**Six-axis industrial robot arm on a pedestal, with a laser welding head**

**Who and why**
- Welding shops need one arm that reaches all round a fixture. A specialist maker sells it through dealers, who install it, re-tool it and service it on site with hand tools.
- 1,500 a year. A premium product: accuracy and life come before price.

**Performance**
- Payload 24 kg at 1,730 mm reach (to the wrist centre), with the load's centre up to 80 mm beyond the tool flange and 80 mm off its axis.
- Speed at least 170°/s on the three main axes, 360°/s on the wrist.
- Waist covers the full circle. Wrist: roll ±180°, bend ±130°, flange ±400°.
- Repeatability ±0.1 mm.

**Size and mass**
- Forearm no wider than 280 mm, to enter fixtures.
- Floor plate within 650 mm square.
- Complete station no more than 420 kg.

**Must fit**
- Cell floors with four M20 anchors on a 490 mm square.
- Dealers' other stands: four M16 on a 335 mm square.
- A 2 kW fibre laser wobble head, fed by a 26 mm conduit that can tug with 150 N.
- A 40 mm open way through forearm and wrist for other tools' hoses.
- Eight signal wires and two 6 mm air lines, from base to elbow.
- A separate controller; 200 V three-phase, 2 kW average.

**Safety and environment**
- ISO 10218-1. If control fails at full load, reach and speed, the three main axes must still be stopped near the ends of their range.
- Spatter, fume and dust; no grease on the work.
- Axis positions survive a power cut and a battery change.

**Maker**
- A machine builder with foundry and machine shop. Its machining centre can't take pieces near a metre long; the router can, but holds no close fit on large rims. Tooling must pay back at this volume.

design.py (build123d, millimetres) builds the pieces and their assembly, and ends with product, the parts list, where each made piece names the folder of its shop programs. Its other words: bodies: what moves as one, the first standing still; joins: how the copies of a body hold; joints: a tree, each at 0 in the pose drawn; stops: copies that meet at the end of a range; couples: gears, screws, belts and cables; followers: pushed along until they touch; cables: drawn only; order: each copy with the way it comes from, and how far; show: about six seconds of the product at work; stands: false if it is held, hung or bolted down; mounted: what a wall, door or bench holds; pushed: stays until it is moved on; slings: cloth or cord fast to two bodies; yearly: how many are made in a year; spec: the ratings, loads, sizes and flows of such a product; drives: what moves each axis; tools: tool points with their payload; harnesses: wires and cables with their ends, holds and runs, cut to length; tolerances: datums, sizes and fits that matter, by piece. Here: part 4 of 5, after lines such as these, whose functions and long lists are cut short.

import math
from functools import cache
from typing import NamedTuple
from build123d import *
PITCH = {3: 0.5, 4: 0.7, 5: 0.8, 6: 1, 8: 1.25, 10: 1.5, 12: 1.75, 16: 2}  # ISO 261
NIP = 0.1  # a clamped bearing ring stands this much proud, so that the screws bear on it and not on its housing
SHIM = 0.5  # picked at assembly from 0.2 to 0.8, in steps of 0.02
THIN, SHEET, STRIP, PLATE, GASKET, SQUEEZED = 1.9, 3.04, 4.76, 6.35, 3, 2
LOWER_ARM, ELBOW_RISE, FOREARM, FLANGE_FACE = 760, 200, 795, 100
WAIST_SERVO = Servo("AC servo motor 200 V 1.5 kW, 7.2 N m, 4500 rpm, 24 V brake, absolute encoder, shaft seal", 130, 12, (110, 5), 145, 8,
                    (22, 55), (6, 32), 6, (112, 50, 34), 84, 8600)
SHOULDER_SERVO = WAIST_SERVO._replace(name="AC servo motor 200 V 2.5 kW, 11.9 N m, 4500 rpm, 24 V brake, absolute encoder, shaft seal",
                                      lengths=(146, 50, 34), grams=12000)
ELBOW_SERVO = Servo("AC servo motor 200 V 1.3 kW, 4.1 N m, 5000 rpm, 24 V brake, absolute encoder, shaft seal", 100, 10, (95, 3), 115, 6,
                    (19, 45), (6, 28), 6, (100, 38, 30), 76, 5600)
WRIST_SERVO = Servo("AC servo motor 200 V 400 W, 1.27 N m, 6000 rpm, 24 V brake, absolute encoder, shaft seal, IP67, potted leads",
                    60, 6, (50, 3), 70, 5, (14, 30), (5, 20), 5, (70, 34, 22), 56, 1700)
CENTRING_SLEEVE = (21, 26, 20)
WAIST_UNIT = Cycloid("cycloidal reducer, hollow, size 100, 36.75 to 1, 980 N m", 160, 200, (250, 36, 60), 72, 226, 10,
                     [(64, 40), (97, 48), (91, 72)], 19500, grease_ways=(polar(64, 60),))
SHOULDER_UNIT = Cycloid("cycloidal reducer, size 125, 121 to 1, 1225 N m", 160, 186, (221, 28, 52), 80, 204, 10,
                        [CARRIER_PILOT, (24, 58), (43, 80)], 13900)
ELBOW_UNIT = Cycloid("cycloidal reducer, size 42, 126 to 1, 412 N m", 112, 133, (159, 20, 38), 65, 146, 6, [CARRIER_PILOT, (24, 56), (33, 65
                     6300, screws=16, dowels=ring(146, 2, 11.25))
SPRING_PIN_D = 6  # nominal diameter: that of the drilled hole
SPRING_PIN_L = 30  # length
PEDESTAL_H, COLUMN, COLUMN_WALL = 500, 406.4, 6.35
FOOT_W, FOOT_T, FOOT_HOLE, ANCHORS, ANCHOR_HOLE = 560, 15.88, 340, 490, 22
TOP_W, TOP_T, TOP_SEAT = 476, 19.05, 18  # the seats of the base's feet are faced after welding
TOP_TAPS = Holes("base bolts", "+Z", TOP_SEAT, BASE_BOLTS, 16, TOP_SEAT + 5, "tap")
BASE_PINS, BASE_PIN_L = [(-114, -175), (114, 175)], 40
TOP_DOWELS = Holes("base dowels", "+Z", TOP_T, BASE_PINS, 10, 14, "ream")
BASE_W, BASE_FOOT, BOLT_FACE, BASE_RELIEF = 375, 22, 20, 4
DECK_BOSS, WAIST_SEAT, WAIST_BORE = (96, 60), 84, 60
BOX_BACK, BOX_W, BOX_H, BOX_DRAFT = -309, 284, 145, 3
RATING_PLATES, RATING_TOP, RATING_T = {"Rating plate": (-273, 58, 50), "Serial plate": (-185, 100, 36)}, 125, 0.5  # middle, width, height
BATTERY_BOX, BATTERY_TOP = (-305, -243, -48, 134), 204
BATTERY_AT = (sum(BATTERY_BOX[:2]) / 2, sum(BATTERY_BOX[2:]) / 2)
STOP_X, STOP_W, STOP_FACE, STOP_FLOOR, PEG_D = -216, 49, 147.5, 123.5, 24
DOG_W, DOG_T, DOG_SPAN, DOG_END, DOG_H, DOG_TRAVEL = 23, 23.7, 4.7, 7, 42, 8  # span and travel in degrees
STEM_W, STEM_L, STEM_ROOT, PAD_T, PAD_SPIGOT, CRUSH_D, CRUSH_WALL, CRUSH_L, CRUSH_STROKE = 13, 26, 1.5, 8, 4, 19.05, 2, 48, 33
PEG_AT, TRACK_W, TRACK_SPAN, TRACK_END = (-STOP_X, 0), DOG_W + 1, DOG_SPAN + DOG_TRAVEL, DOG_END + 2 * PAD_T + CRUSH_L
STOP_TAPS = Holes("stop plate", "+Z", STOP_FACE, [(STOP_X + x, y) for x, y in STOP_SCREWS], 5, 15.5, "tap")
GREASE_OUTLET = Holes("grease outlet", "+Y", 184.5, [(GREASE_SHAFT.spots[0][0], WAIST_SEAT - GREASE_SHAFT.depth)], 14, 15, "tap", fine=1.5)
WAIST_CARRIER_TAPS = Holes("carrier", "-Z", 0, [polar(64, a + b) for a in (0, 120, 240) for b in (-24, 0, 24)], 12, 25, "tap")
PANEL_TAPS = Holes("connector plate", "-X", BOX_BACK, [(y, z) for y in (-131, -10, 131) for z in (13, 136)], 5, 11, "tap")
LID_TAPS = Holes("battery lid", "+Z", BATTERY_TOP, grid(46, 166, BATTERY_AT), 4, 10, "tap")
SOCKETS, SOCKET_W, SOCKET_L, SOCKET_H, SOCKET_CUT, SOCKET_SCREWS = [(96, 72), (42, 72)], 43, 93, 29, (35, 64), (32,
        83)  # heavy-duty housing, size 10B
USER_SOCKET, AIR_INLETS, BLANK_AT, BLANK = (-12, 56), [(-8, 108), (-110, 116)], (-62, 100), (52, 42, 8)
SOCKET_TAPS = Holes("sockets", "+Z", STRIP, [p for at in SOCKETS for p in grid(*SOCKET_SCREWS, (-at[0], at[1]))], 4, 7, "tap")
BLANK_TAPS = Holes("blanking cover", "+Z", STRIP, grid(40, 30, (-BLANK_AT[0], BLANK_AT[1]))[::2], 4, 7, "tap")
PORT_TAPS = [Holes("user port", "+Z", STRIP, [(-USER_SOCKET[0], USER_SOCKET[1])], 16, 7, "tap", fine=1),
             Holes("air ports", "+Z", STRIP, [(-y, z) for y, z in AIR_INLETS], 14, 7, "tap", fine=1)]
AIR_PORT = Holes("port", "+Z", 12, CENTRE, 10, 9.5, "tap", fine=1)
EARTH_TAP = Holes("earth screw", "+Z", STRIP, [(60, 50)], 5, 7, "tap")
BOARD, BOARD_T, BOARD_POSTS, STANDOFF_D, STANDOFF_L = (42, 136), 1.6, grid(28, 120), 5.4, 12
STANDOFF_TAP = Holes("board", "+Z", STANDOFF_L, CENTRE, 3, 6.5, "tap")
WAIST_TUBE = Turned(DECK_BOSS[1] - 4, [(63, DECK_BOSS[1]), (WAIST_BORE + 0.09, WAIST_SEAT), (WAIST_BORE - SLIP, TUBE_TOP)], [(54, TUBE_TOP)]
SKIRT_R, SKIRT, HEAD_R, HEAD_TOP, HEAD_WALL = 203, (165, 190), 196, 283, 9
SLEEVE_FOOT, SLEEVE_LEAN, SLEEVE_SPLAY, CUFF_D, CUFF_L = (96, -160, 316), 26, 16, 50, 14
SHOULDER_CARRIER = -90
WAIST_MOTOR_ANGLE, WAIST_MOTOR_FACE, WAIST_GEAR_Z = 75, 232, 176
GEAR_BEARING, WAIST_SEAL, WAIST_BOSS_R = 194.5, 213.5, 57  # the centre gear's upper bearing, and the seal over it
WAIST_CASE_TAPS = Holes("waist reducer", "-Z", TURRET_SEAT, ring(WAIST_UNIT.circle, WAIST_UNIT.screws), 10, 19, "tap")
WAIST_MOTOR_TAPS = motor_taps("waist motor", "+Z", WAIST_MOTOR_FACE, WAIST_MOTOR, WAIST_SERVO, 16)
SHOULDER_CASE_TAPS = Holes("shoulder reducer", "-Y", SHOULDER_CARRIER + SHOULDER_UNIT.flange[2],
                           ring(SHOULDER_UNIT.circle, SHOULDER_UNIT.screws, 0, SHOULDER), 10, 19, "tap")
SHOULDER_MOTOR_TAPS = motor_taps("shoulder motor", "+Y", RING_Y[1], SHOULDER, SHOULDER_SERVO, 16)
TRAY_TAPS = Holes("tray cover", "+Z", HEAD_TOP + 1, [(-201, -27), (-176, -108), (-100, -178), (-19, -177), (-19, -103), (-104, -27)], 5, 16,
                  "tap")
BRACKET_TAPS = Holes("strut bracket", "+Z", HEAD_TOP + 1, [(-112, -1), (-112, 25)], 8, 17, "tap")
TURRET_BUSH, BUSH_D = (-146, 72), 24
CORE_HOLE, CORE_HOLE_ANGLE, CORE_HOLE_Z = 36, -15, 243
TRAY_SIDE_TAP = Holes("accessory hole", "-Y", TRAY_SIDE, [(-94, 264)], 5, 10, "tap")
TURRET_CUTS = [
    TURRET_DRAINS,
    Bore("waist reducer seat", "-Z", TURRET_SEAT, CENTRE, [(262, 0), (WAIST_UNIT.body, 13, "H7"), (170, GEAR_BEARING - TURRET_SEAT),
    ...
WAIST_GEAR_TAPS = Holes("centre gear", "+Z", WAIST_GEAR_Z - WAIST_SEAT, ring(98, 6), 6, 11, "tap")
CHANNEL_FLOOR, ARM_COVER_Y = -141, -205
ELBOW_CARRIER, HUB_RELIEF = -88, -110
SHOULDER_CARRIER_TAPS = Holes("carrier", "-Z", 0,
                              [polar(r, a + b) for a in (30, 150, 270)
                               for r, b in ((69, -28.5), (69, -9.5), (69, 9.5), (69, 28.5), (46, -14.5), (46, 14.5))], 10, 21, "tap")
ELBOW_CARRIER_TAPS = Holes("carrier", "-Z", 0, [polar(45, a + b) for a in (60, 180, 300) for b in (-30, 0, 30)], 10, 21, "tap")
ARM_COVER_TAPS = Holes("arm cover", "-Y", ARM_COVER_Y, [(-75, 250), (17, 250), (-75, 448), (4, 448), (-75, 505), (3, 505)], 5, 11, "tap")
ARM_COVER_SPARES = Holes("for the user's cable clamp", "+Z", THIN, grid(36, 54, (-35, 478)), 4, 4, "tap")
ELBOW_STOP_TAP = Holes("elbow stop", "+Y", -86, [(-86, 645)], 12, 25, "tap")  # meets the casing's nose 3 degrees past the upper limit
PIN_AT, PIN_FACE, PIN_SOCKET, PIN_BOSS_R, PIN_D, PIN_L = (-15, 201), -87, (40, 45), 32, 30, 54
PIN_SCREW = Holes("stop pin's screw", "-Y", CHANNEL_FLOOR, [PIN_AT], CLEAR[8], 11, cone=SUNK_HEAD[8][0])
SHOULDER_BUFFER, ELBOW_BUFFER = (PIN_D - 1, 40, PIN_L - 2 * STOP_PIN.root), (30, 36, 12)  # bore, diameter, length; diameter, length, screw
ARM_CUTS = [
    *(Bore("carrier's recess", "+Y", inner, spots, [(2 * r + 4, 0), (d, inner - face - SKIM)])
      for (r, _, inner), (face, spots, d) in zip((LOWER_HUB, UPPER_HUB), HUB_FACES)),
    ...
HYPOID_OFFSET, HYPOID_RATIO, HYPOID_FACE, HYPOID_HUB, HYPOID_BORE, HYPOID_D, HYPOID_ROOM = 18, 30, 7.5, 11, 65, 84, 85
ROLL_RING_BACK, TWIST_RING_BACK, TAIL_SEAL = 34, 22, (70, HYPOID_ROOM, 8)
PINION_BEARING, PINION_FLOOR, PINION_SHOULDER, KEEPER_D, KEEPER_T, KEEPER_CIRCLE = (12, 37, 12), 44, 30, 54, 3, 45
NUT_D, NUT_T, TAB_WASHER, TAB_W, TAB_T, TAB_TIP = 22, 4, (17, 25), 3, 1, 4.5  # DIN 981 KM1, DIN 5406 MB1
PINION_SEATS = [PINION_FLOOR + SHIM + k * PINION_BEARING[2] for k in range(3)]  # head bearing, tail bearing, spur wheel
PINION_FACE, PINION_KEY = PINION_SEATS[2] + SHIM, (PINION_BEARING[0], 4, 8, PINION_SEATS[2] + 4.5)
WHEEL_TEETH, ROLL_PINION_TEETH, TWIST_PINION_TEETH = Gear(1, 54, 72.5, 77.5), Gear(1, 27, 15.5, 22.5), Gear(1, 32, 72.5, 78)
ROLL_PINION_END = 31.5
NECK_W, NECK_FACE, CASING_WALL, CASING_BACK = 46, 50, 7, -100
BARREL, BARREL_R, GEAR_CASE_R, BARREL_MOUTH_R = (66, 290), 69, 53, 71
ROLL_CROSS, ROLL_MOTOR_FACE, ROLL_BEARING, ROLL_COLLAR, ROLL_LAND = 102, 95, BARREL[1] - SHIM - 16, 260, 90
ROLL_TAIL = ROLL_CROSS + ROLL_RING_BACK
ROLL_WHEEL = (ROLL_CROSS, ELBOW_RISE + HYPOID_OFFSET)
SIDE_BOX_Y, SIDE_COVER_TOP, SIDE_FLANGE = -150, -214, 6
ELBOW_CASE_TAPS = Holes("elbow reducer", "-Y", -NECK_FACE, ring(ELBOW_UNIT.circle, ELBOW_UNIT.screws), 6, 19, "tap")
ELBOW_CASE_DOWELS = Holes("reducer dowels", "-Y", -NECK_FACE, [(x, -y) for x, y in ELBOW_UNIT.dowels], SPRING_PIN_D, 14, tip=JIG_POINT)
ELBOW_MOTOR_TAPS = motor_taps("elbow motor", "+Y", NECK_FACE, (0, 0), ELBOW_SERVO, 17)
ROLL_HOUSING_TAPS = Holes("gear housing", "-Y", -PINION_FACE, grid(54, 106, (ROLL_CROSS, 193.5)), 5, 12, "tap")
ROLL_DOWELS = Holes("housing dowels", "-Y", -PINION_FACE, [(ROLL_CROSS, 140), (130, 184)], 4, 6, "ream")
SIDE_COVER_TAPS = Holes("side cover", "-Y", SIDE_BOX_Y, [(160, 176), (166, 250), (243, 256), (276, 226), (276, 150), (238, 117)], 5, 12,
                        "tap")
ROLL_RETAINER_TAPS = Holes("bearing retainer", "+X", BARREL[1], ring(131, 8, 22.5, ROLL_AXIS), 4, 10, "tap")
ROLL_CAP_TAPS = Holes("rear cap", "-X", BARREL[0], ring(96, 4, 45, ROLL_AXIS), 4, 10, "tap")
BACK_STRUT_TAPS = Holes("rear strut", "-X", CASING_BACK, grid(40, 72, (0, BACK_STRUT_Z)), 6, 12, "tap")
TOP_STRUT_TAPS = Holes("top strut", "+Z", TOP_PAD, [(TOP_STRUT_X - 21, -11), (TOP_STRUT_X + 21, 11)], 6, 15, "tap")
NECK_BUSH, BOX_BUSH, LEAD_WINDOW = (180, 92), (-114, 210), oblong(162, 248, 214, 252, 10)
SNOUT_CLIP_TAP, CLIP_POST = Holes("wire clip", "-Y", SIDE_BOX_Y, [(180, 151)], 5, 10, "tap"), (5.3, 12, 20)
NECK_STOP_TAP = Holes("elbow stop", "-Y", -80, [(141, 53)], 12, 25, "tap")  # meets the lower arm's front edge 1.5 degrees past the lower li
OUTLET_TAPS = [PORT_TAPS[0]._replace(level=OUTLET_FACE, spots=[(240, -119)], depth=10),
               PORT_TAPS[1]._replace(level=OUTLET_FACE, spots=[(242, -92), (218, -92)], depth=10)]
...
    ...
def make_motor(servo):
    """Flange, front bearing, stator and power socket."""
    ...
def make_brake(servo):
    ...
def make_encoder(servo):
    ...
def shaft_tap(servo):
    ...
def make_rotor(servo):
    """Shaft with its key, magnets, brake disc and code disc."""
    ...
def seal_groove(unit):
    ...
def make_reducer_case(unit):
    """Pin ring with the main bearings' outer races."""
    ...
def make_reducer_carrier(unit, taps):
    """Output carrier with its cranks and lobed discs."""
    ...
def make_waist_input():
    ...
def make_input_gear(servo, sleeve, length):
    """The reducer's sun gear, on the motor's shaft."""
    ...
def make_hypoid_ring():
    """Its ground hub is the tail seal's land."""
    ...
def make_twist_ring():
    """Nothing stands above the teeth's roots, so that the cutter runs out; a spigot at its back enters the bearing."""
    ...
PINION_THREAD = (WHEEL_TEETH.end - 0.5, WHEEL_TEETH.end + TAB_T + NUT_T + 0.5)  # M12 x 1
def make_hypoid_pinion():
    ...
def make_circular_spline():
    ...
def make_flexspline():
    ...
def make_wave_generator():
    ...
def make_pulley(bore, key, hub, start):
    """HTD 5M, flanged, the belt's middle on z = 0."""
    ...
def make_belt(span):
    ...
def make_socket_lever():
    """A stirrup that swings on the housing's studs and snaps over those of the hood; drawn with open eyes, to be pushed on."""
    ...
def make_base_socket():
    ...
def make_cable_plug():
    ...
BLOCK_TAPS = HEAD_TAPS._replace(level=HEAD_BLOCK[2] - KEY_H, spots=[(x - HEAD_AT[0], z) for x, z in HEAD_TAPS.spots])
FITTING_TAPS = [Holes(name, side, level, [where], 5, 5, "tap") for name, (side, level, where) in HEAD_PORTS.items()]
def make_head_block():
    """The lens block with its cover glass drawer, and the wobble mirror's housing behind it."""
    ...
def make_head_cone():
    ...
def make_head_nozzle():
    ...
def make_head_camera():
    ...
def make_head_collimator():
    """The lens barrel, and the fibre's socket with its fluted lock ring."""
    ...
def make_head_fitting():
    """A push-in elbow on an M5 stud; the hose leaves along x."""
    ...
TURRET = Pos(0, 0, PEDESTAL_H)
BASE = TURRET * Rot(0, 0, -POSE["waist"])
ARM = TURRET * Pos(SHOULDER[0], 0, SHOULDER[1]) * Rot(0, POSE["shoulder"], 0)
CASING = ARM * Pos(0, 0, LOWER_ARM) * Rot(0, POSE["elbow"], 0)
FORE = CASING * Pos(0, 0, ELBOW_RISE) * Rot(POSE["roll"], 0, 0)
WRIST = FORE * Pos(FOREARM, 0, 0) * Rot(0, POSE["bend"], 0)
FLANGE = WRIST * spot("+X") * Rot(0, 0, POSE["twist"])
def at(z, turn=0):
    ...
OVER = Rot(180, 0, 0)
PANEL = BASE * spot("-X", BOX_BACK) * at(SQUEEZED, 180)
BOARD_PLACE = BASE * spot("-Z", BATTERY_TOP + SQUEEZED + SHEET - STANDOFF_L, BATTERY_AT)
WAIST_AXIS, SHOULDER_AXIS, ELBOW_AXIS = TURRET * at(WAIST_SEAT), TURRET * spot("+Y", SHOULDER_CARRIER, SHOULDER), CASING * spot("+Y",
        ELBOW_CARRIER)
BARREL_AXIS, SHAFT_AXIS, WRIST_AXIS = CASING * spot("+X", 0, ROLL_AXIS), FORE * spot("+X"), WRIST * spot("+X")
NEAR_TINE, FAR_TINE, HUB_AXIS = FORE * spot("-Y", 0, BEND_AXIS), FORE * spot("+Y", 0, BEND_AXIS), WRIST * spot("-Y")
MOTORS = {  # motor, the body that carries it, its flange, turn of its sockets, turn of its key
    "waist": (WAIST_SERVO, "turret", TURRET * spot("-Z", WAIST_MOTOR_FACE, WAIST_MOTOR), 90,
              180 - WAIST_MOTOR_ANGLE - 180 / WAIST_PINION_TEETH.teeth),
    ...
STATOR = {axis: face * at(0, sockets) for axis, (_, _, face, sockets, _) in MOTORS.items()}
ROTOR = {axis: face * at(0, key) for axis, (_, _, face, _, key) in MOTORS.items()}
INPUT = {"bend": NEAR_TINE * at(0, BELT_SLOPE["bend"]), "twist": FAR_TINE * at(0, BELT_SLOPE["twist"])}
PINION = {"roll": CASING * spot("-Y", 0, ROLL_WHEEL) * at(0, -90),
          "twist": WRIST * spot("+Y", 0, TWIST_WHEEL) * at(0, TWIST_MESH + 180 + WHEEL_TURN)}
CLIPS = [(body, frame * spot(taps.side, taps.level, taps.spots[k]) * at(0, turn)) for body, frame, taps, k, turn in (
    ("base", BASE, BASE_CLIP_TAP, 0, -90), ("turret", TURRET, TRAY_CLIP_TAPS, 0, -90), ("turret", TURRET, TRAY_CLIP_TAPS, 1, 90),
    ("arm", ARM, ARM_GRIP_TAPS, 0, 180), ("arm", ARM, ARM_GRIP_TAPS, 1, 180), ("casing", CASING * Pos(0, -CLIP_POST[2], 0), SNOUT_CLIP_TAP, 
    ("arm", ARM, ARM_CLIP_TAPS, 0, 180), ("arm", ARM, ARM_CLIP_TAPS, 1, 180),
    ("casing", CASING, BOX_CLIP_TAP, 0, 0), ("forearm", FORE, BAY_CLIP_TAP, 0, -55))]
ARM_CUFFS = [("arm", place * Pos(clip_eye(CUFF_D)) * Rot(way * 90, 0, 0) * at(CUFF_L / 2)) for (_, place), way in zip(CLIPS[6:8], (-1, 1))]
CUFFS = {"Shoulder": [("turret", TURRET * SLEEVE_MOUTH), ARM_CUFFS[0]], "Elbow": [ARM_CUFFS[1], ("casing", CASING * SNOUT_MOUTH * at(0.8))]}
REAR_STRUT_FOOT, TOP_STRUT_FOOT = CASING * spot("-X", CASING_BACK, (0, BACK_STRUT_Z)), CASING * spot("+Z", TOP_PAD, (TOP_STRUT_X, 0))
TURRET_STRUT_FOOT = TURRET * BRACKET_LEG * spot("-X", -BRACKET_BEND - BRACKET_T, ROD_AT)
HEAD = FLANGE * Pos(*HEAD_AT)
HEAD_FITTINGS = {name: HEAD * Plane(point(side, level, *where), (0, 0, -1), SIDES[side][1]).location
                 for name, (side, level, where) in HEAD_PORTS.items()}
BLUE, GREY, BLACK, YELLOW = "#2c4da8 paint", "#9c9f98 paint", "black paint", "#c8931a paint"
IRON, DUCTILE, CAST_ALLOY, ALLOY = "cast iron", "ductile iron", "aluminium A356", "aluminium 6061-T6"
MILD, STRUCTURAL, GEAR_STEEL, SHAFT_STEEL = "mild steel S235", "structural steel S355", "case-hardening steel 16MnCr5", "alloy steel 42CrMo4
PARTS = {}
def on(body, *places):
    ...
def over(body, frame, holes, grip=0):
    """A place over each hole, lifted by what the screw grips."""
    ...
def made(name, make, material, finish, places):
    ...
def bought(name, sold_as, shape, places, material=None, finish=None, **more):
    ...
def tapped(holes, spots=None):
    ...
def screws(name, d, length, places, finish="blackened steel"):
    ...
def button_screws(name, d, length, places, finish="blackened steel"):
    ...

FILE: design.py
def sunk_screws(name, d, length, places):
    bought(name, f"ISO10642 M{d}x{length}", (make_sunk_screw, d, length), places, finish="blackened steel")


def fine_thread(male, d, start, end, pitch=1):
    return {"male": male, "d": d, "pitch": pitch, "from": [0, 0, start], "to": [0, 0, end]}


def plugs(name, sold_as, sizes, places, material, finish, pitch=1):
    bought(name, sold_as, (make_screw_plug, *sizes), places, material, finish, threads=[fine_thread(True, sizes[0], 0, -sizes[1], pitch)])


def bearings(name, sold_as, sizes, *seats):
    """Seats: the outer ring's body, the inner ring's body, the place."""
    bought(f"{name} outer", sold_as, (make_outer_ring, *sizes), [(outer, place) for outer, _, place in seats], "bearing steel",
           "ground steel")
    bought(f"{name} inner", sold_as, (make_inner_ring, *sizes), [(inner, place) for _, inner, place in seats], "bearing steel",
           "ground steel")


def shims(name, bore, outside, places):
    bought(name, f"graded shim {bore} x {outside} x {SHIM}", (make_ring, bore + 0.1, outside - 0.1, SHIM), places, "steel", "bright steel")


def lip_seals(name, sizes, places):
    bought(name, "rotary shaft seal {} x {} x {}, type A, nbr".format(*sizes), (make_lip_seal, *sizes), places, "rubber NBR",
           "black rubber")


# Pedestal and base
made("Pedestal foot", make_pedestal_foot, MILD, GREY, on("base", BASE * at(-PEDESTAL_H)))
made("Pedestal column", make_pedestal_column, MILD, GREY, on("base", BASE * at(FOOT_T - PEDESTAL_H)))
made("Pedestal top", make_pedestal_top, MILD, GREY, on("base", BASE * at(-TOP_SEAT)))
made("Floor gasket", make_floor_gasket, "foam", "black rubber", on("base", BASE * at(TOP_T - TOP_SEAT)))
made("Base", make_base, IRON, BLUE, on("base", BASE))
bought("Base washer", "ISO7089 M16", (make_ring, 17, 30, 3), over("base", BASE * at(-TOP_SEAT), TOP_TAPS, BOLT_FACE), finish="blackened steel")
screws("Base bolt", 16, 40, over("base", BASE * at(-TOP_SEAT), TOP_TAPS, BOLT_FACE + 3))
bought("Base dowel", f"ISO2338 {TOP_DOWELS.d}x{BASE_PIN_L}", (make_dowel, TOP_DOWELS.d, BASE_PIN_L),
       over("base", BASE * at(-TOP_SEAT), TOP_DOWELS, -TOP_DOWELS.depth))
for name, (x, *size) in RATING_PLATES.items():
    box_side = BASE * spot("-Y", -BOX_W / 2, (x, BOX_H)) * Rot(-math.degrees(math.atan2(BOX_DRAFT, BOX_H - BASE_RELIEF)), 0, 0)
    bought(name, "self-adhesive aluminium label blank {} x {}".format(*size), (make_rating_plate, *size),
           on("base", box_side * Pos(0, RATING_TOP - BOX_H)), "aluminium", "aluminium")
STOP_TRACK = BASE * Pos(STOP_X, 0, STOP_FLOOR)
made("Stop dog", make_stop_dog, SHAFT_STEEL, "blackened steel", on("stop dog", STOP_TRACK))
CRUSH_TUBES = [BASE * at(STOP_FLOOR, way * TRACK_SPAN) * spot(side, -way * (DOG_END + PAD_T), (STOP_X, DOG_T / 2))
               for side, way in (("-Y", 1), ("+Y", -1))]
made("Crush tube", make_crush_tube, STRUCTURAL, "zinc steel", on("base", *CRUSH_TUBES))
bought("Stop pad", f"urethane stop pad {TRACK_W} x {TRACK_W} x {PAD_T}, 95 Shore A, on a steel back with a spigot", (make_stop_pad,),
       on("base", *CRUSH_TUBES, *(place * at(CRUSH_L) * OVER for place in CRUSH_TUBES)), "TPU", "black rubber", grams=22)
made("Stop plate", make_stop_plate, STRUCTURAL, BLUE, on("base", STOP_TRACK * at(STOP_FACE - STOP_FLOOR)))
sunk_screws("Stop plate screw", 5, 20, over("base", BASE, STOP_TAPS, PLATE))
made("Plate gasket", make_plate_gasket, "foam", "black rubber", on("base", PANEL * at(-SQUEEZED)))
made("Connector plate", make_connector_plate, MILD, "zinc steel", on("base", PANEL))
bought("Plate spacer", f"spacer ring 5.3 x 8 x {SQUEEZED}", (make_ring, 5.3, 8, SQUEEZED), over("base", BASE, PANEL_TAPS), "steel",
       "zinc steel")  # the foam is squeezed by a third
screws("Connector plate screw", 5, 16, over("base", BASE, PANEL_TAPS, SQUEEZED + STRIP), "zinc steel")
SOCKET_PLACES = [PANEL * Pos(-y, z, STRIP) for y, z in SOCKETS]
bought("Base socket", "heavy-duty bulkhead socket 10B, 42 contacts, 250 V 10 A, for two levers", (make_base_socket,),
       on("base", *SOCKET_PLACES), "aluminium", "#8d9094 paint", grams=190)
bought("Cable plug", "heavy-duty hood plug 10B, 42 contacts, with gland M32", (make_cable_plug,), on("base", *SOCKET_PLACES), "aluminium",
       "#a6a9ad paint", grams=260)
bought("Socket lever", "locking lever (spring clip) for a heavy-duty housing 10B", (make_socket_lever,),
       on("base", *(place * Rot(0, 0, turn) for place in SOCKET_PLACES for turn in (0, 180))), "steel", "zinc steel", grams=40)
screws("Socket screw", 4, 8, over("base", PANEL, SOCKET_TAPS, 4), "zinc steel")
made("Blanking cover", make_blanking_cover, MILD, BLACK, on("base", PANEL * Pos(-BLANK_AT[0], BLANK_AT[1], STRIP)))
screws("Blanking screw", 4, 10, over("base", PANEL, BLANK_TAPS, STRIP))
USER_PORTS, AIR_PORTS = [over("base", PANEL, inlet) + over("casing", CASING, outlet) for inlet, outlet in zip(PORT_TAPS, OUTLET_TAPS)]
bought("User socket", "M12 bulkhead feed-through, 8 poles, 30 V 2 A, M16x1", (make_user_socket,), USER_PORTS, "brass", "nickel",
       threads=[fine_thread(True, PORT_TAPS[0].d, 0, -8), fine_thread(True, 12, *USER_NOSE)])
for name, size, (body, place) in zip(("User port cap", "User outlet cap"), ((32, 22), (16, 12.5)), USER_PORTS):
    bought(name, "screw cap {} x {} for an M12 socket".format(*size), (make_port_cap, *size), on(body, place * at(USER_NOSE[0])), "PA6",
           "black plastic", threads=[fine_thread(False, 12, 0, 11)])
bought("Air fitting", "push-in bulkhead fitting M14x1 for 6 mm hose, port M10x1", (make_air_fitting,), AIR_PORTS, "brass", "brass",
       threads=[fine_thread(True, PORT_TAPS[1].d, 0, -6), fine_thread(False, AIR_PORT.d, AIR_PORT.level, AIR_PORT.level - AIR_PORT.depth)])
plugs("Air port plug", "screw plug DIN908 M10x1, brass, hexagon socket 5", (10, 8, 14, 3, 5),
      [(body, place * at(AIR_PORT.level)) for body, place in AIR_PORTS], "brass", "brass")
EARTH = PANEL * spot("-Z", 0, EARTH_TAP.spots[0])
bought("Earth lock washer", "serrated lock washer DIN 6798 A 5.3", (make_ring, 5.3, 10, 0.6), on("base", EARTH * at(0.8)),
       "spring steel", "zinc steel")
button_screws("Earth screw", 5, 6, on("base", EARTH * at(1.4)), "zinc steel")
made("Lid gasket", make_lid_gasket, "foam", "black rubber", on("base", BASE * at(BATTERY_TOP)))
made("Battery lid", make_battery_lid, MILD, BLUE, on("base", BASE * at(BATTERY_TOP + SQUEEZED)))
bought("Lid spacer", f"spacer ring 4.3 x 7 x {SQUEEZED}", (make_ring, 4.3, 7, SQUEEZED), over("base", BASE, LID_TAPS),
       "steel", "zinc steel")
screws("Battery lid screw", 4, 12, over("base", BASE, LID_TAPS, SQUEEZED + SHEET))
bought("Board standoff", "blind self-clinching standoff M3 x 12, heavy wall, for a 5.4 hole", (make_standoff,),
       on("base", *(BOARD_PLACE * Pos(x, y, -STANDOFF_L) for x, y in BOARD_POSTS)), "steel", "zinc steel", threads=tapped(STANDOFF_TAP))
made("Battery board", make_battery_board, "FR4", "green", on("base", BOARD_PLACE))
screws("Board screw", 3, 6, on("base", *(BOARD_PLACE * Pos(x, y, BOARD_T) for x, y in BOARD_POSTS)), "zinc steel")
made("Waist tube", make_waist_tube, "steel C45", "bright steel", on("base", BASE))

# Motors
for size, axes in (("Waist", ["waist"]), ("Shoulder", ["shoulder"]), ("Elbow", ["elbow"]), ("Roll", ["roll"]), ("Wrist", ["bend", "twist"])):
    servo, fixed = MOTORS[axes[0]][0], [(MOTORS[axis][1], STATOR[axis]) for axis in axes]
    bought(f"{size} motor", servo.name, (make_motor, servo), fixed, "aluminium", BLACK, grams=0.55 * servo.grams)
    bought(f"{size} motor brake", servo.name, (make_brake, servo), fixed, "steel", BLACK, grams=0.2 * servo.grams)
    bought(f"{size} motor encoder", servo.name, (make_encoder, servo), fixed, "PA6", "black plastic", grams=0.03 * servo.grams)
    bought(f"{size} motor rotor", servo.name, (make_rotor, servo), [(f"{axis} rotor", ROTOR[axis]) for axis in axes], "steel",
           "bright steel", grams=0.22 * servo.grams, threads=tapped(shaft_tap(servo)))

# Cycloidal reducers
for size, unit, taps, case, carrier in (("Waist", WAIST_UNIT, WAIST_CARRIER_TAPS, ("turret", WAIST_AXIS), ("base", BASE * at(WAIST_SEAT))),
                                        ("Shoulder", SHOULDER_UNIT, SHOULDER_CARRIER_TAPS, ("turret", SHOULDER_AXIS),
                                         ("arm", ARM * spot("+Y", SHOULDER_CARRIER) * at(0, 180))),
                                        ("Elbow", ELBOW_UNIT, ELBOW_CARRIER_TAPS, ("casing", ELBOW_AXIS),
                                         ("arm", ARM * spot("+Y", ELBOW_CARRIER, (0, LOWER_ARM))))):
    groove_d, groove_from, groove_to = seal_groove(unit)
    bought(f"{size} reducer case", unit.name, (make_reducer_case, unit), [case], "alloy steel", "blackened steel", grams=0.4 * unit.grams)
    bought(f"{size} reducer carrier", unit.name, (make_reducer_carrier, unit, taps), [carrier], "alloy steel", "bright steel",
           grams=0.55 * unit.grams, threads=tapped(taps))
    bought(f"{size} O ring", f"ORING {groove_d:g}x2", (make_o_ring, groove_d, 2), on(case[0], case[1] * at((groove_from + groove_to) / 2)),
           "rubber NBR", "black rubber")

# Waist and turret
WAIST_INPUT = WAIST_AXIS * at(0, WAIST_MOTOR_ANGLE)
made("Turret", make_turret, DUCTILE, BLUE, on("turret", TURRET))
bought("Waist reducer input", WAIST_UNIT.name, (make_waist_input,), on("waist gear", WAIST_INPUT), "alloy steel", "bright steel",
       grams=0.05 * WAIST_UNIT.grams, threads=tapped(WAIST_GEAR_TAPS))
made("Waist gear", make_waist_gear, GEAR_STEEL, "bright steel", on("waist gear", WAIST_INPUT * at(WAIST_GEAR_TAPS.level)))
screws("Waist gear screw", 6, 16, over("waist gear", WAIST_INPUT, WAIST_GEAR_TAPS, 8))
bearings("Waist gear bearing", "thin section bearing 61816, 80 x 100 x 10, radial, 12.7 kN", (80, 100, 10),
         ("turret", "waist gear", TURRET * at(GEAR_BEARING)))
made("Waist pinion", make_waist_pinion, GEAR_STEEL, "bright steel", on("waist rotor", ROTOR["waist"]))
bought("Waist pinion washer", "shaft end washer 6.6 x 32 x 3", (make_ring, 6.6, 32, 3), on("waist rotor", ROTOR["waist"] * at(56)), "steel",
       "blackened steel")
button_screws("Waist pinion screw", 6, 16, on("waist rotor", ROTOR["waist"] * at(59)))
screws("Waist carrier screw", 12, 45, over("base", BASE * at(WAIST_SEAT), WAIST_CARRIER_TAPS, WAIST_SEAT - DECK_BOSS[1]))
screws("Waist case screw", 10, 40, over("turret", TURRET, WAIST_CASE_TAPS, 24))
screws("Waist motor screw", 8, 25, over("turret", TURRET, WAIST_MOTOR_TAPS, WAIST_SERVO.plate))
lip_seals("Waist seal", (60, 80, 8), on("turret", TURRET * spot("-Z", WAIST_SEAL)))
made("Tray cover", make_tray_cover, MILD, BLUE, on("turret", TURRET * at(TRAY_TAPS.level)))
screws("Tray screw", 5, 12, over("turret", TURRET, TRAY_TAPS, THIN))
bought("Core hole plug", "rubber hole plug 36", (make_bush, 0, CORE_HOLE, 9, 40), on("turret", TURRET * CORE_MOUTH), "rubber",
       "black rubber")
button_screws("Tray side screw", 5, 8, over("turret", TURRET, TRAY_SIDE_TAP))

# Shoulder and lower arm
made("Lower arm", make_lower_arm, CAST_ALLOY, BLUE, on("arm", ARM))
bought("Shoulder reducer input", SHOULDER_UNIT.name, (make_input_gear, SHOULDER_SERVO, 40, 80), on("shoulder rotor", ROTOR["shoulder"]),
       "alloy steel", "bright steel", grams=380)
screws("Shoulder input screw", 6, 40, on("shoulder rotor", ROTOR["shoulder"] * at(80)))
lip_seals("Shoulder seal", (40, 62, 7), on("turret", STATOR["shoulder"] * at(7)))
screws("Shoulder case screw", 10, 40, over("turret", TURRET, SHOULDER_CASE_TAPS, 24))
screws("Shoulder motor screw", 8, 25, over("turret", TURRET, SHOULDER_MOTOR_TAPS, SHOULDER_SERVO.plate))
for size, taps, grip, length in (("Shoulder", SHOULDER_CARRIER_TAPS, 38, 55), ("Elbow", ELBOW_CARRIER_TAPS, 28, 45)):
    carrier = PARTS[f"{size} reducer carrier"][2][0][1]
    bought(f"{size} centring sleeve", "hardened centring sleeve {} x {} n6 x {}".format(*CENTRING_SLEEVE), (make_centring_sleeve,),
           on("arm", carrier), "bearing steel", "ground steel")
    bought(f"{size} hub washer", "ISO7089 M10", (make_ring, 10.5, 20, 2), over("arm", carrier, taps, grip), finish=BLUE)  # 300 HV
    screws(f"{size} hub screw", 10, length, over("arm", carrier, taps, grip + 2), BLUE)
SHOULDER_STOP = ARM * spot("+Y", PIN_FACE, PIN_AT)
made("Shoulder stop pin", make_shoulder_stop_pin, STRUCTURAL, "zinc steel", on("arm", SHOULDER_STOP))
bought("Shoulder buffer", "urethane sleeve {} x {} x {}, 95 Shore A".format(*SHOULDER_BUFFER), (make_ring, *SHOULDER_BUFFER),
       on("arm", SHOULDER_STOP * at(PIN_L - SHOULDER_BUFFER[2])), "TPU", "black rubber")
sunk_screws("Shoulder buffer screw", 8, 25, over("arm", ARM, PIN_SCREW))
made("Arm cover", make_arm_cover, MILD, BLUE, on("arm", ARM * spot("-Y", ARM_COVER_Y)))
button_screws("Arm cover screw", 5, 10, over("arm", ARM, ARM_COVER_TAPS, THIN), BLUE)
button_screws("Spare hole screw", 4, 6, over("arm", ARM * spot("-Y", ARM_COVER_Y), ARM_COVER_SPARES), BLUE)

# Elbow
made("Elbow casing", make_elbow_casing, CAST_ALLOY, BLUE, on("casing", CASING))
bought("Elbow reducer input", ELBOW_UNIT.name, (make_input_gear, ELBOW_SERVO, 30, 100), on("elbow rotor", ROTOR["elbow"]), "alloy steel",
       "bright steel", grams=340)
screws("Elbow input screw", 6, 70, on("elbow rotor", ROTOR["elbow"] * at(100)))
lip_seals("Elbow seal", (30, 47, 7), on("casing", STATOR["elbow"] * at(5)))
screws("Elbow case screw", 6, 35, over("casing", CASING, ELBOW_CASE_TAPS, 18))
bought("Elbow case dowel", f"slotted spring pin ISO 8752 {SPRING_PIN_D} x {SPRING_PIN_L}, heavy duty, 26.04 kN", (make_spring_pin_pin,),
       on("casing", *(CASING * spot("-Y", -NECK_FACE, (x, z)) * at(SPRING_PIN_L - ELBOW_CASE_DOWELS.depth, math.degrees(math.atan2(z, x)))
                      for x, z in ELBOW_CASE_DOWELS.spots)), "spring steel", "oiled spring steel", grams=3.945)
screws("Elbow motor screw", 6, 25, over("casing", CASING, ELBOW_MOTOR_TAPS, ELBOW_SERVO.plate))
ELBOW_STOPS = over("arm", ARM, ELBOW_STOP_TAP) + over("casing", CASING, NECK_STOP_TAP)
bought("Elbow buffer", "stop buffer 30 x 36, steel with a urethane jacket", (make_buffer, *ELBOW_BUFFER), ELBOW_STOPS, "steel", BLUE, grams=140)
screws("Elbow buffer screw", 12, 45, [(body, place * at(ELBOW_BUFFER[1] - 12)) for body, place in ELBOW_STOPS], BLUE)
made("Side cover", make_side_cover, CAST_ALLOY, BLUE, on("casing", CASING))
screws("Side cover screw", 5, 16, over("casing", CASING, SIDE_COVER_TAPS, SIDE_FLANGE), BLUE)

# Hypoid stages of roll and twist
HYPOID = f"hypoid reducer gear set, lapped pair, {HYPOID_RATIO} to 1, 80 N m"
ROLL_RING, TWIST_RING = SHAFT_AXIS * at(ROLL_CROSS), FLANGE * at(TWIST_CROSS)
PINIONS = [(f"{axis} pinion", place) for axis, place in PINION.items()]
PINION_BORES = [("casing", CASING * spot("-Y", 0, ROLL_WHEEL)), ("wrist", WRIST * spot("+Y", 0, TWIST_WHEEL))]
bought("Hypoid ring", HYPOID, (make_hypoid_ring,), on("forearm", ROLL_RING), "alloy steel", "bright steel", grams=410)
bought("Twist hypoid ring", HYPOID, (make_twist_ring,), on("flange", TWIST_RING), "alloy steel", "bright steel", grams=370,
       threads=tapped(RING_TAPS))
made("Twist sleeve", make_twist_sleeve, SHAFT_STEEL, "ground steel", on("flange", TWIST_RING))
bought("Hypoid pinion", HYPOID, (make_hypoid_pinion,), PINIONS, "alloy steel", "bright steel", grams=52,
       threads=[fine_thread(True, PINION_BEARING[0], *PINION_THREAD)])
bought("Ring key", "parallel key DIN6885 A 4 x 4 x 18, close fit", (make_key, *RING_KEY[:3]), on("forearm", ROLL_RING * at(RING_KEY[3])),
       "steel C45", "bright steel")
bought("Snap ring", "snap ring SW 60 for shafts, 1.5 thick", (make_circlip, 58.2, 62.8, 1.5, 12),
       on("forearm", ROLL_RING * at(HYPOID_HUB - 1.5, 90)), "spring steel", "blackened steel", flexible=True)
made("Spur wheel", make_spur_wheel, GEAR_STEEL, "bright steel", PINIONS)
for name, z in zip(("Pinion head bearing", "Pinion tail bearing"), PINION_SEATS):
    bearings(name, "angular contact bearing 7301 B, 12 x 37 x 12, 10.6 kN, matched DB, light preload", PINION_BEARING,
             *((housing, body, place * at(z)) for (housing, _), (body, place) in zip(PINION_BORES, PINIONS)))
bought("Pinion key", "parallel key DIN6885 A 4 x 4 x 8, close fit", (make_key, *PINION_KEY[:3]),
       [(body, place * at(PINION_KEY[3])) for body, place in PINIONS], "steel C45", "bright steel")
bought("Pinion tab washer", "tab lock washer MB1, DIN 5406", (make_tab_washer,), [(body, place * at(WHEEL_TEETH.end)) for body, place in PINIONS],
       "steel", "bright steel")
bought("Pinion nut", "slotted lock nut KM1, M12x1", (make_lock_nut,), [(body, place * at(WHEEL_TEETH.end + TAB_T)) for body, place in PINIONS],
       "steel", "blackened steel", threads=[fine_thread(False, PINION_BEARING[0], 0, NUT_T)])
shims("Pinion shim", PINION_SHOULDER, PINION_BEARING[1],
      [(body, place * at(z)) for body, place in PINION_BORES for z in (PINION_FLOOR, PINION_SEATS[2])])  # 1 mm a pair
made("Pinion keeper", make_pinion_keeper, SHAFT_STEEL, "bright steel", [(body, place * at(PINION_FACE)) for body, place in PINION_BORES])
sunk_screws("Keeper screw", 3, 10, over("casing", CASING, ROLL_PINION_SEAT[1], KEEPER_T) + over("wrist", WRIST, TWIST_PINION_SEAT[1], KEEPER_T))
shims("Ring shim", FLANGE_D, 78, on("flange", TWIST_RING * at(TWIST_RING_BACK - SHIM)))  # sets the twist's backlash
screws("Ring screw", 4, 40, over("flange", FLANGE, RING_HOLES, -RING_HOLES.sink[1]))
# The roll shaft slides out with its gear and bearings; two shims of 1 mm together set its backlash
shims("Roll shim", 110, 120, on("casing", *(BARREL_AXIS * at(x) for x in (ROLL_BEARING - SHIM, BARREL[1] - SHIM))))
lip_seals("Rear seal", (55, 68, 8), [("casing", BARREL_AXIS * at(61)), ("wrist", WRIST_AXIS * at(WRIST_FRONT - 52))])
bought("Dowel", "ISO2338 4x10", (make_dowel, 4, 10), over("casing", CASING, ROLL_DOWELS, -5) + over("forearm", SHAFT_AXIS, FOREARM_DOWEL,
        -5) + over("wrist", WRIST, GEAR_COVER_DOWELS, -5) + over("flange", FLANGE, TOOL_DOWEL, -5))

# Roll
made("Roll shaft", make_roll_shaft, SHAFT_STEEL, "bright steel", on("forearm", SHAFT_AXIS))
bearings("Roll bearing", "crossed roller bearing 80 x 120 x 16, preloaded, with oil groove, 42 kN", (80, 120, 16),
         ("casing", "forearm", BARREL_AXIS * at(ROLL_BEARING)))
bearings("Roll tail bearing", "thin section bearing 65 x 85 x 10, radial, sealed, 11.9 kN", (65, HYPOID_ROOM, 10),
         ("casing", "forearm", BARREL_AXIS * at(ROLL_TAIL)))
lip_seals("Roll tail seal", TAIL_SEAL, on("casing", BARREL_AXIS * at(ROLL_TAIL) * OVER))  # the tail bearing's outer ring pushes it home
made("Roll retainer", make_roll_retainer, ALLOY, BLUE, on("casing", BARREL_AXIS))
screws("Roll retainer screw", 4, 12, over("casing", CASING, ROLL_RETAINER_TAPS, 5))
lip_seals("Roll seal", (ROLL_LAND, 110, 7), on("casing", BARREL_AXIS * at(300) * OVER, BARREL_AXIS * at(ROLL_COLLAR + 1)))
made("Seal ring", make_seal_ring, GEAR_STEEL, "ground steel", on("forearm", SHAFT_AXIS))
made("Roll cap", make_roll_cap, ALLOY, BLUE, on("casing", BARREL_AXIS))
screws("Roll cap screw", 4, 16, over("casing", CASING, ROLL_CAP_TAPS, 8))
made("Roll housing", make_roll_housing, CAST_ALLOY, BLUE, on("casing", CASING))
screws("Roll housing screw", 5, 30, over("casing", CASING, ROLL_HOUSING_TAPS, 20))
screws("Roll motor screw", 5, 16, over("casing", CASING, ROLL_MOTOR_TAPS, WRIST_SERVO.plate))
made("Roll pinion", make_roll_pinion, GEAR_STEEL, "bright steel", on("roll rotor", ROTOR["roll"]))
MOTOR_ENDS = [("roll rotor", ROTOR["roll"] * at(ROLL_PINION_END)),
              *((f"{axis} rotor", ROTOR[axis] * at(SHAFT_END - MOTOR_FACE)) for axis in DRIVE_SIDE)]
bought("Motor end washer", "shaft end washer 5.5 x 19 x 2", (make_ring, 5.5, 19, 2), MOTOR_ENDS, "steel", "blackened steel")
button_screws("Motor end screw", 5, 12, [(body, place * at(2)) for body, place in MOTOR_ENDS])

# Forearm and its two belt drives
made("Forearm", make_forearm, CAST_ALLOY, BLUE, on("forearm", FORE))
bought("Tine plug", "rubber hole plug 8", (make_bush, 0, 8, 8, 12),
       [place for holes in FORE_HOLDS for place in over("forearm", FORE, holes)], "rubber", BLUE)
bought("Forearm washer", "ISO7089 M6", (make_ring, 6.4, 12, 1.6), over("forearm", SHAFT_AXIS, FOREARM_TAPS, ROOT_SEAT - ROLL_NOSE),
       finish="blackened steel")  # 300 HV
screws("Forearm screw", 6, 40, over("forearm", SHAFT_AXIS, FOREARM_TAPS, ROOT_SEAT + 1.6 - ROLL_NOSE))
made("Motor plate", make_motor_plate, MILD, "zinc steel", on("forearm", *(STATOR[axis] * at(0, 90) for axis in DRIVE_SIDE)))
screws("Belt motor screw", 5, 12,
       [place for axis in DRIVE_SIDE for place in over("forearm", STATOR[axis], MOTOR_PLATE_CUTS[0], WRIST_SERVO.plate)])
screws("Motor plate screw", 5, 16, [place for axis in DRIVE_SIDE for place in over("forearm", FORE, MOTOR_PLATE_TAPS[axis], STRIP)])
bought("Motor pulley", "timing pulley HTD 5M, 20 teeth, 9 mm belt, bore 14, keyway", (make_pulley, 14, 5, 24, MOTOR_FACE + 4 - BELT_Y),
       [(f"{axis} rotor", ROTOR[axis] * at(BELT_Y - MOTOR_FACE)) for axis in DRIVE_SIDE], "aluminium", "aluminium")
INPUTS = [(f"{axis} input", place) for axis, place in INPUT.items()]
bought("Wrist pulley", "timing pulley HTD 5M, 20 teeth, 9 mm belt, bore 10, keyway",
       (make_pulley, 10, 3, 15, PULLEY_HUB - BELT_Y), [(body, place * at(BELT_Y)) for body, place in INPUTS],
       "aluminium", "aluminium")
bought("Pulley key", "parallel key DIN6885 A 3 x 3 x 8, steel C45", (make_key, *PULLEY_KEY[:3]),
       [(body, place * at(PULLEY_KEY[3])) for body, place in INPUTS], "steel C45", "bright steel")
bought("Pulley washer", "shaft end washer 4.5 x 16 x 2", (make_ring, 4.5, 16, 2), [(body, place * at(SHAFT_END)) for body, place in INPUTS],
       "steel", "blackened steel")
button_screws("Pulley screw", 4, 10, [(body, place * at(SHAFT_END + 2)) for body, place in INPUTS])
for axis, span in BELT_SPAN.items():
    length = 2 * span + PULLEY_TEETH * BELT_PITCH
    bought(f"{axis.title()} belt", f"timing belt round-tooth 5 mm, 9 wide, endless, {length} long, {length // BELT_PITCH} teeth",
           (make_belt, span), on("forearm", ROTOR[axis] * at(BELT_Y - MOTOR_FACE)), "rubber", "black rubber", flexible=True)
made("Bend cover", make_bend_cover, CAST_ALLOY, BLUE, on("forearm", FORE * spot("-Y", -FORE_SIDE)))
made("Twist cover", make_twist_cover, CAST_ALLOY, BLUE, on("forearm", FORE * spot("+Y", FORE_SIDE)))
screws("Forearm cover screw", 4, 20,
       [place for taps in FORE_COVER_TAPS.values() for place in over("forearm", FORE, taps, FORE_COVER_H - FORE_COVER_SINK)], BLUE)

# Bend
STRAIN_WAVE = "strain wave reducer, cup component set 25, 80 to 1, 63 N m"
made("Wrist body", make_wrist_body, CAST_ALLOY, BLUE, on("wrist", WRIST))
made("Bend hub", make_bend_hub, SHAFT_STEEL, "bright steel", on("wrist", HUB_AXIS))
made("Bend spacer", make_bend_spacer, GEAR_STEEL, "ground steel", on("wrist", HUB_AXIS))
lip_seals("Bend seal", BEND_SEAL, on("forearm", NEAR_TINE * at(BEND_LIP)))
bearings("Bend bearing", "crossed roller bearing 40 x 65 x 10, sealed, 10.6 kN", (40, 65, 10),
         ("forearm", "wrist", NEAR_TINE * at(BEND_BEARING)))
shims("Bend hub shim", 40, 48, on("wrist", HUB_AXIS * at(BEND_SHIMS)))
shims("Bend retainer shim", 58, 68, on("forearm", NEAR_TINE * at(BEND_SHIMS)))
made("Bend retainer", make_bend_retainer, SHAFT_STEEL, "bright steel", on("forearm", NEAR_TINE))
bought("Circular spline", STRAIN_WAVE, (make_circular_spline,), on("forearm", NEAR_TINE * at(SPLINE_SEAT)), "cast iron",
       "grey steel", grams=205)
bought("Flexspline", STRAIN_WAVE, (make_flexspline,), on("wrist", HUB_AXIS * at(SPLINE_SEAT)), "alloy steel", "bright steel", grams=88)
bought("Wave generator", STRAIN_WAVE, (make_wave_generator,), on("bend input", INPUT["bend"] * at(SPLINE_SEAT)), "bearing steel",
       "bright steel", grams=132)
made("Clamp ring", make_clamp_ring, SHAFT_STEEL, "blackened steel", on("wrist", HUB_AXIS * at(FLEX_FACE + FLEX_BOSS)))
screws("Flexspline screw", 6, 40, over("wrist", WRIST, FLEX_TAPS, FLEX_FACE + FLEX_BOSS + CLAMP_T - BEND_HUB.start))
made("Bend shaft", make_bend_shaft, SHAFT_STEEL, "bright steel", on("bend input", INPUT["bend"]))
bought("Wave key", "parallel key DIN6885 A 4 x 4 x 10, close fit", (make_key, *WAVE_KEY[:3]),
       on("bend input", INPUT["bend"] * at(WAVE_KEY[3])), "steel C45", "bright steel")
bought("Wave shim", "shim ring DIN 988 10 x 16 x 2", (make_ring, 10.1, 16, 2), on("bend input", INPUT["bend"] * at(SPLINE_SEAT + WAVE_HUB)),
       "steel", "bright steel")
bearings("Bend pilot bearing", "BEARING 688", (8, 16, 5), ("wrist", "bend input", NEAR_TINE * at(BEND_SHAFT.start)))
bearings("Input bearing", "ball bearing 6900-2RS, 10 x 22 x 6, sealed", (10, 22, 6), ("forearm", "bend input", NEAR_TINE * at(INPUT_BEARING)))
lip_seals("Bend input seal", (25, 32, 4), on("forearm", NEAR_TINE * at(INPUT_SEAL) * OVER))  # on the wave generator's hub
made("Bend plate", make_bend_plate, ALLOY, "aluminium", on("forearm", NEAR_TINE))
made("Input keeper", make_input_keeper, MILD, "zinc steel", on("forearm", NEAR_TINE * at(PULLEY_HUB)))
button_screws("Input keeper screw", 4, 8, over("forearm", NEAR_TINE, INPUT_KEEPER_TAPS, NIP + INPUT_KEEPER_T))
screws("Spline screw", 4, 25, over("forearm", FORE, SPLINE_TAPS, BEND_PLATE.outside[0][1] - RETAINER_SEAT))

# Twist
TRUNNION_AXIS = WRIST * spot("+Y")
made("Trunnion", make_trunnion, SHAFT_STEEL, "blackened steel", on("wrist", TRUNNION_AXIS))
screws("Trunnion screw", 4, 16, over("wrist", TRUNNION_AXIS, TRUNNION_HOLES, -TRUNNION_HOLES.sink[1]))
bearings("Trunnion bearing", "thin section bearing 61811-2RS C3, 55 x 72 x 9, radial, sealed, 9 kN", TRUNNION_BEARING,
         ("forearm", "wrist", FAR_TINE * at(TINE_RECESS[1])))
bought("Trunnion snap ring", "snap ring SW 55 for shafts, 1.5 thick", (make_circlip, TRUNNION.grooves[0][0], 57.9, 1.5, 12),
       on("wrist", TRUNNION_AXIS * at(SNAP_GROOVE)), "spring steel", "blackened steel", flexible=True)
bearings("Twist input bearing", "ball bearing 6000-2RS C3, 10 x 26 x 8, sealed", (10, 26, 8),
         *(("wrist", "twist input", TRUNNION_AXIS * at(z)) for z in TWIST_INPUT_SEATS))
bought("Twist spacer", "spacer sleeve 10 x 14 x 5, hardened and ground", (make_ring, 10, 14, 5),
       on("twist input", INPUT["twist"] * at(TWIST_INPUT_SEATS[0] + 8)), "bearing steel", "ground steel")
lip_seals("Twist input seal", (14, 22, 4), on("wrist", TRUNNION_AXIS * at(TWIST_INPUT_SEAL) * OVER))
made("Twist shaft", make_twist_shaft, GEAR_STEEL, "bright steel", on("twist input", INPUT["twist"]))
made("Gear cover", make_gear_cover, CAST_ALLOY, BLUE, on("wrist", WRIST))
screws("Gear cover screw", 4, 12, over("wrist", WRIST, GEAR_COVER_TAPS, 3.5))
made("Tool flange", make_tool_flange, SHAFT_STEEL, "blackened steel", on("flange", FLANGE))
bearings("Twist bearing", "crossed roller bearing 70 x 100 x 13, preloaded, 27 kN", (FLANGE_D, 100, 13),
         ("wrist", "flange", WRIST_AXIS * at(TWIST_BEARING)))
made("Twist retainer", make_twist_retainer, ALLOY, BLUE, on("wrist", WRIST_AXIS))
screws("Twist retainer screw", 4, 16, over("wrist", WRIST, TWIST_RETAINER_TAPS, 8))
lip_seals("Flange seal", (FLANGE_D, 85, 8), on("wrist", WRIST_AXIS * at(88) * OVER))

# An inlet and a vent plug for each gear room, and what holds the harness
GREASE_PORTS = [place for body, frame, cuts in (("turret", TURRET, TURRET_CUTS), ("arm", ARM, ARM_CUTS), ("casing", CASING, CASING_CUTS))
                for cut in cuts if cut.name == "grease port" for place in over(body, frame, cut)]
plugs("Grease plug", "screw plug DIN908 M10x1, steel, hexagon socket 5", (10, 8, 14, 3, 5), GREASE_PORTS, MILD, "zinc steel")
plugs("Grease outlet plug", "screw plug DIN908 M14x1.5, steel, hexagon socket 6", (14, 12, 19, 3, 6), over("base", BASE, GREASE_OUTLET), MILD,
      "zinc steel", GREASE_OUTLET.fine)
plugs("Wrist grease plug", "low collar screw plug M6, hexagon socket 3", (6, 7, 9.5, 2, 3),
      over("wrist", WRIST, TWIST_INLET, -TWIST_INLET.sink[1]) + over("wrist", WRIST, TWIST_VENT) + on("forearm",
              *(NEAR_TINE * Pos(*port, BEND_PLATE.outside[-1][1]) for port in BEND_PORTS.spots)), MILD, "zinc steel")
plugs("Roll grease plug", "low collar screw plug M6, hexagon socket 3", (6, 7, 9.5, 2, 3),
      [place for cut in CASING_CUTS if cut.name == "small grease port" for place in over("casing", CASING, cut)], MILD, "zinc steel")
for name, d, places in (("Trunk clip", TRUNK_D, CLIPS[:2]), ("Harness clip", BUNDLE_D, CLIPS[2:6]), ("Sleeve clip", CUFF_D, CLIPS[6:8])):
    bought(name, f"P-clip {d} mm, cushioned steel band, for an M5 screw", (make_p_clip, d), places, "steel", "zinc steel", grams=2 + d / 2)
bought("Lead clip", f"angle clip {LEADS_D} mm, cushioned steel band, for an M5 screw", (make_angle_clip,), CLIPS[8:], "steel",
       "zinc steel", grams=9)
bought("Clip post", "spacer sleeve {} x {} x {}".format(*CLIP_POST), (make_ring, *CLIP_POST), over("casing", CASING, SNOUT_CLIP_TAP), "steel",
       "zinc steel")
screws("Clip post screw", 5, 30, over("casing", CASING, SNOUT_CLIP_TAP, CLIP_POST[2] + CLIP_LEGS))
bought("Shaft clip", f"band clip {ROLL_NECK} mm with a cushioned {LEADS_D} mm cable eye that opens", (make_band_clip,),
       on("forearm", SHAFT_AXIS * at(*SHAFT_CLIP)), "spring steel", "zinc steel", flexible=True)
bought("Lead liner", f"PTFE tube, bore 16, wall {LINER_WALL}, {LINER[1] - LINER[0]} long", (make_lead_liner,), on("forearm", SHAFT_AXIS), "PTFE",
       "white plastic")
screws("Clip screw", 5, 10, [(body, place * at(CLIP_LEGS)) for body, place in CLIPS[:5] + CLIPS[6:]])
bought("Sleeve cuff", f"slit rubber cable bush {CUFF_D}, bore {BUNDLE_D}, with a spigot of {CUFF_SPIGOT[0]}", (make_cuff,),
       [CUFFS["Shoulder"][0], CUFFS["Elbow"][1], *ARM_CUFFS], "rubber", "grey rubber")
for joint in CUFFS:
    bought(f"{joint} boot", f"wrap-round cable sleeve {BOOT_D}, coated cloth, hook-and-loop seam and end straps", (make_boot, joint),
           on("arm", ARM), "fabric", "grey fabric")
bought("Tube bush", "rubber edge bush for a 54 mm bore", (make_bush, 48, WAIST_TUBE.inside[0][0], 9, 58),
       on("base", BASE * at(WAIST_TUBE.outside[-1][1]), BASE * at(WAIST_TUBE.start) * OVER), "rubber", "black rubber")
bought("Battery bush", "rubber cable bush for a 28 mm hole, bore 10", (make_bush, 10, 28, 9, 33),
       on("base", BASE * Pos(BATTERY_AT[0], 0, BOX_H + 2)), "rubber", "black rubber")
for name, bore, body, place in (("Cable bush", 13.5, "turret", TURRET * spot("+Z", HEAD_TOP, TURRET_BUSH)),
                                ("Elbow lead grommet", 9.5, "casing", CASING * spot("+Y", NECK_W, NECK_BUSH)),
                                ("Roll lead grommet", 7, "casing", CASING * spot("-X", 151.5, BOX_BUSH))):
    bought(name, f"slit rubber sealing grommet for a {BUSH_D} mm hole, bore {bore}", (make_bush, bore, BUSH_D, 9, 29), on(body, place),
           "rubber", "black rubber")

# Struts and head
made("Strut bracket", make_strut_bracket, STRUCTURAL, YELLOW, on("turret", TURRET))
screws("Bracket screw", 8, 20, over("turret", TURRET, BRACKET_TAPS, BRACKET_T))
made("Turret strut", make_turret_strut, SHAFT_STEEL, BLACK, on("turret", TURRET_STRUT_FOOT))
screws("Turret strut screw", 12, 30, on("turret", TURRET_STRUT_FOOT * OVER * at(BRACKET_T)))
made("Rear strut foot", make_rear_strut_foot, MILD, BLACK, on("casing", REAR_STRUT_FOOT))
made("Rear strut", make_rear_strut, STRUCTURAL, BLACK, on("casing", REAR_STRUT_FOOT * at(PLATE)))
screws("Rear strut screw", 6, 16, over("casing", CASING, BACK_STRUT_TAPS, PLATE))
made("Top strut foot", make_top_strut_foot, MILD, BLACK, on("casing", TOP_STRUT_FOOT))
made("Top strut", make_top_strut, STRUCTURAL, BLACK, on("casing", TOP_STRUT_FOOT * at(PLATE)))
screws("Top strut screw", 6, 16, over("casing", CASING, TOP_STRUT_TAPS, PLATE))
bought("Strut plug", "ribbed tube plug for 25 x 3 tube", (make_bush, 0, STRUT_D - 2 * STRUT_WALL, 8, STRUT_D),
       on("casing", REAR_STRUT_FOOT * at(PLATE + BACK_STRUT), TOP_STRUT_FOOT * spot("+X", TOP_STRUT_LEG, (0, PLATE + TOP_STRUT))), "TPE",
       "black plastic")

CONDUIT_CLIPS = {  # body, place on the strut, the strut's diameter, the conduit's angle to it
    "Turret": ("turret", TURRET_STRUT_FOOT * at(ROD_L - 42, 180), ROD_D, 120),
    "Rear": ("casing", REAR_STRUT_FOOT * at(PLATE + BACK_STRUT - 50), STRUT_D, -90),
    "Top": ("casing", TOP_STRUT_FOOT * spot("+X", TOP_STRUT_LEG - 20, (0, PLATE + TOP_STRUT)) * at(0, 90), STRUT_D, 0)}
for name, (body, place, d, angle) in CONDUIT_CLIPS.items():
    bought(f"{name} conduit clip", f"swivel twin clip {d:.0f} and {CONDUIT_D} mm", (make_conduit_clip, d, angle), on(body, place), "PA6",
           "black plastic")
made("Tool plate", make_tool_plate, ALLOY, "aluminium", on("flange", FLANGE))
screws("Tool screw", 4, 16, over("flange", FLANGE, TOOL_TAPS, TOOL_PLATE[1] - FLANGE_FACE))
made("Head mount", make_head_mount, ALLOY, "aluminium", on("flange", FLANGE))
screws("Mount screw", 5, 20, over("flange", FLANGE, MOUNT_TAPS, MOUNT_FOOT - TOOL_PLATE[0]))
LASER = "fibre laser wobble welding head 2 kW, QBH inlet, water cooled, coaxial gas nozzle, seam camera"
bought("Head block", LASER, (make_head_block,), on("flange", HEAD), "aluminium", BLACK, grams=1350,
       threads=[thread for taps in (BLOCK_TAPS, *FITTING_TAPS) for thread in tapped(taps)])
bought("Head collimator", LASER, (make_head_collimator,), on("flange", HEAD), "aluminium", BLACK, grams=420)
bought("Head cone", LASER, (make_head_cone,), on("flange", HEAD), "aluminium", "aluminium", grams=140)
bought("Head nozzle", LASER, (make_head_nozzle,), on("flange", HEAD), "copper", "copper", grams=20)
bought("Head camera", LASER, (make_head_camera,), on("flange", HEAD), "aluminium", BLACK, grams=90)
bought("Head fitting", "push-in swivel elbow fitting M5 for 6 mm hose", (make_head_fitting,), on("flange", *HEAD_FITTINGS.values()), "brass",
       "nickel", threads=[fine_thread(True, 5, 0, -4, PITCH[5])])
bought("Head washer", "ISO7089 M6", (make_ring, 6.4, 12, 1.6), over("flange", FLANGE, HEAD_TAPS, MOUNT_T), finish="zinc steel")
screws("Head screw", 6, 20, over("flange", FLANGE, HEAD_TAPS, MOUNT_T + 1.6))


def copies(name):
    (make, sizes), _, places = PARTS[name]
    piece = make(*sizes)
    return [place * piece for _, place in places]


def named(names):
    """The copies of "Pin, Screw-2": all pins, and the second screw."""
    return [copy for name in names.split(", ")
            for copy in ([f"{name}-{k + 1}" for k in range(len(PARTS[name][2]))] if name in PARTS else [name])]


def place_of(copy):
    name, _, k = copy.rpartition("-")
    return PARTS[name][2][int(k) - 1][1]


def where(place, x=0, y=0, z=0):
    return [round(v, 4) for v in (place * Pos(x, y, z)).position]


def toward(place, x, y, z):
    return [round(v, 7) for v in (place * Pos(x, y, z)).position - place.position]


# ---- Wiring ----
# All rails come from the controller's cabinet, which is left out with its breaker, six amplifiers, contactors and stop circuit.
#   Socket 1, power: 200 V three-phase from each axis's amplifier (waist 7 A, shoulder 11 A, elbow 6.5 A, roll, bend and twist 2.6 A), earth,
#     and 24 V from each brake output (0.8 A, wrist 0.3 A). A stop opens the contactors and takes the 24 V away, so that the brakes close.
#   Socket 2, encoders: three pairs to each: 5 V 0.15 A, backup, and RS-485 in a screen. Each screen has a contact of its own
#     in every plug, and is earthed at the amplifier.
#   Battery board: 3.6 V, 50 uA to each encoder, which keeps its count of turns while the controller is off. Each cell has a diode.
#   Earth: a screw of its own in the connector plate, and a wire to each motor, which earths the link that it is bolted to.
#   For the user's tool: eight wires and two air hoses, from the connector plate to the top of the elbow casing.
# In the waist the wires lie loose, and none is thicker than 2.5 mm, so that they bear the twist on the 250 mm that lie along the axis.
# Cuffs and clips grip the wires on both sides of shoulder and elbow. Between them the wires lie in a thin sleeve, loose inside the cloth boot.
# The arm's harness ends in plugs that pass the side cover's snout; elbow motor, roll motor and forearm have harnesses of their own,
# which are plugged to it under that cover. The leads of the bend and twist motors meet the forearm's harness in the window under the bend cover.
POWER_PINS, ENCODER_PINS, BACKUP_PINS = ("U", "V", "W", "PE", "BK+", "BK-"), ("5V", "0V", "D+", "D-", "VBAT", "GND", "screen"), ("VBAT", "GND")
COLOURS = {"U": "red", "V": "white", "W": "black", "PE": "green-yellow", "BK+": "orange", "BK-": "grey", "5V": "red", "0V": "black",
           "D+": "blue", "D-": "white", "VBAT": "orange", "GND": "brown", "screen": "screen"}
USER_COLOURS = ("white", "brown", "green", "yellow", "grey", "pink", "blue", "red")  # DIN 47100
CONTACT_AMPS = 10  # a phase that takes more has two contacts and two wires
FEEDS = {"waist": ("AWG16 {} flex", 7, 0.8), "shoulder": ("AWG16 {} flex", 11, 0.8), "elbow": ("AWG16 {} flex", 6.5, 0.8),
         **dict.fromkeys(("roll", "bend", "twist"), ("AWG20 {} PTFE", 2.6, 0.3))}  # wire, motor amps, brake amps
MOTOR_COPIES = {"waist": ("Waist", 1), "shoulder": ("Shoulder", 1), "elbow": ("Elbow", 1), "roll": ("Roll", 1), "bend": ("Wrist", 1),
                "twist": ("Wrist", 2)}
BRANCHES = {  # axes, x of the plug pairs, power plug, encoder plug
    "Forearm": (("bend", "twist"), 192, "Micro-Fit 2x6", "Micro-Fit 2x7"), "Roll motor": (("roll",), 216, "Micro-Fit 2x3", "Micro-Fit 2x4"),
    "Elbow motor": (("elbow",), 240, "Mini-Fit 2x3", "Micro-Fit 2x5")}
PAIR_Y, PAIR_Z = {"power": -166, "encoder": -186}, 192
BAY_PAIR_AT, BAY_PAIR_Z = (384, -80), {"twist power": 43, "bend power": 55, "bend encoder": 67, "twist encoder": 79}


def at_and(word, place, spot, way):
    return {"at": where(place, *spot), word: toward(place, *way)}
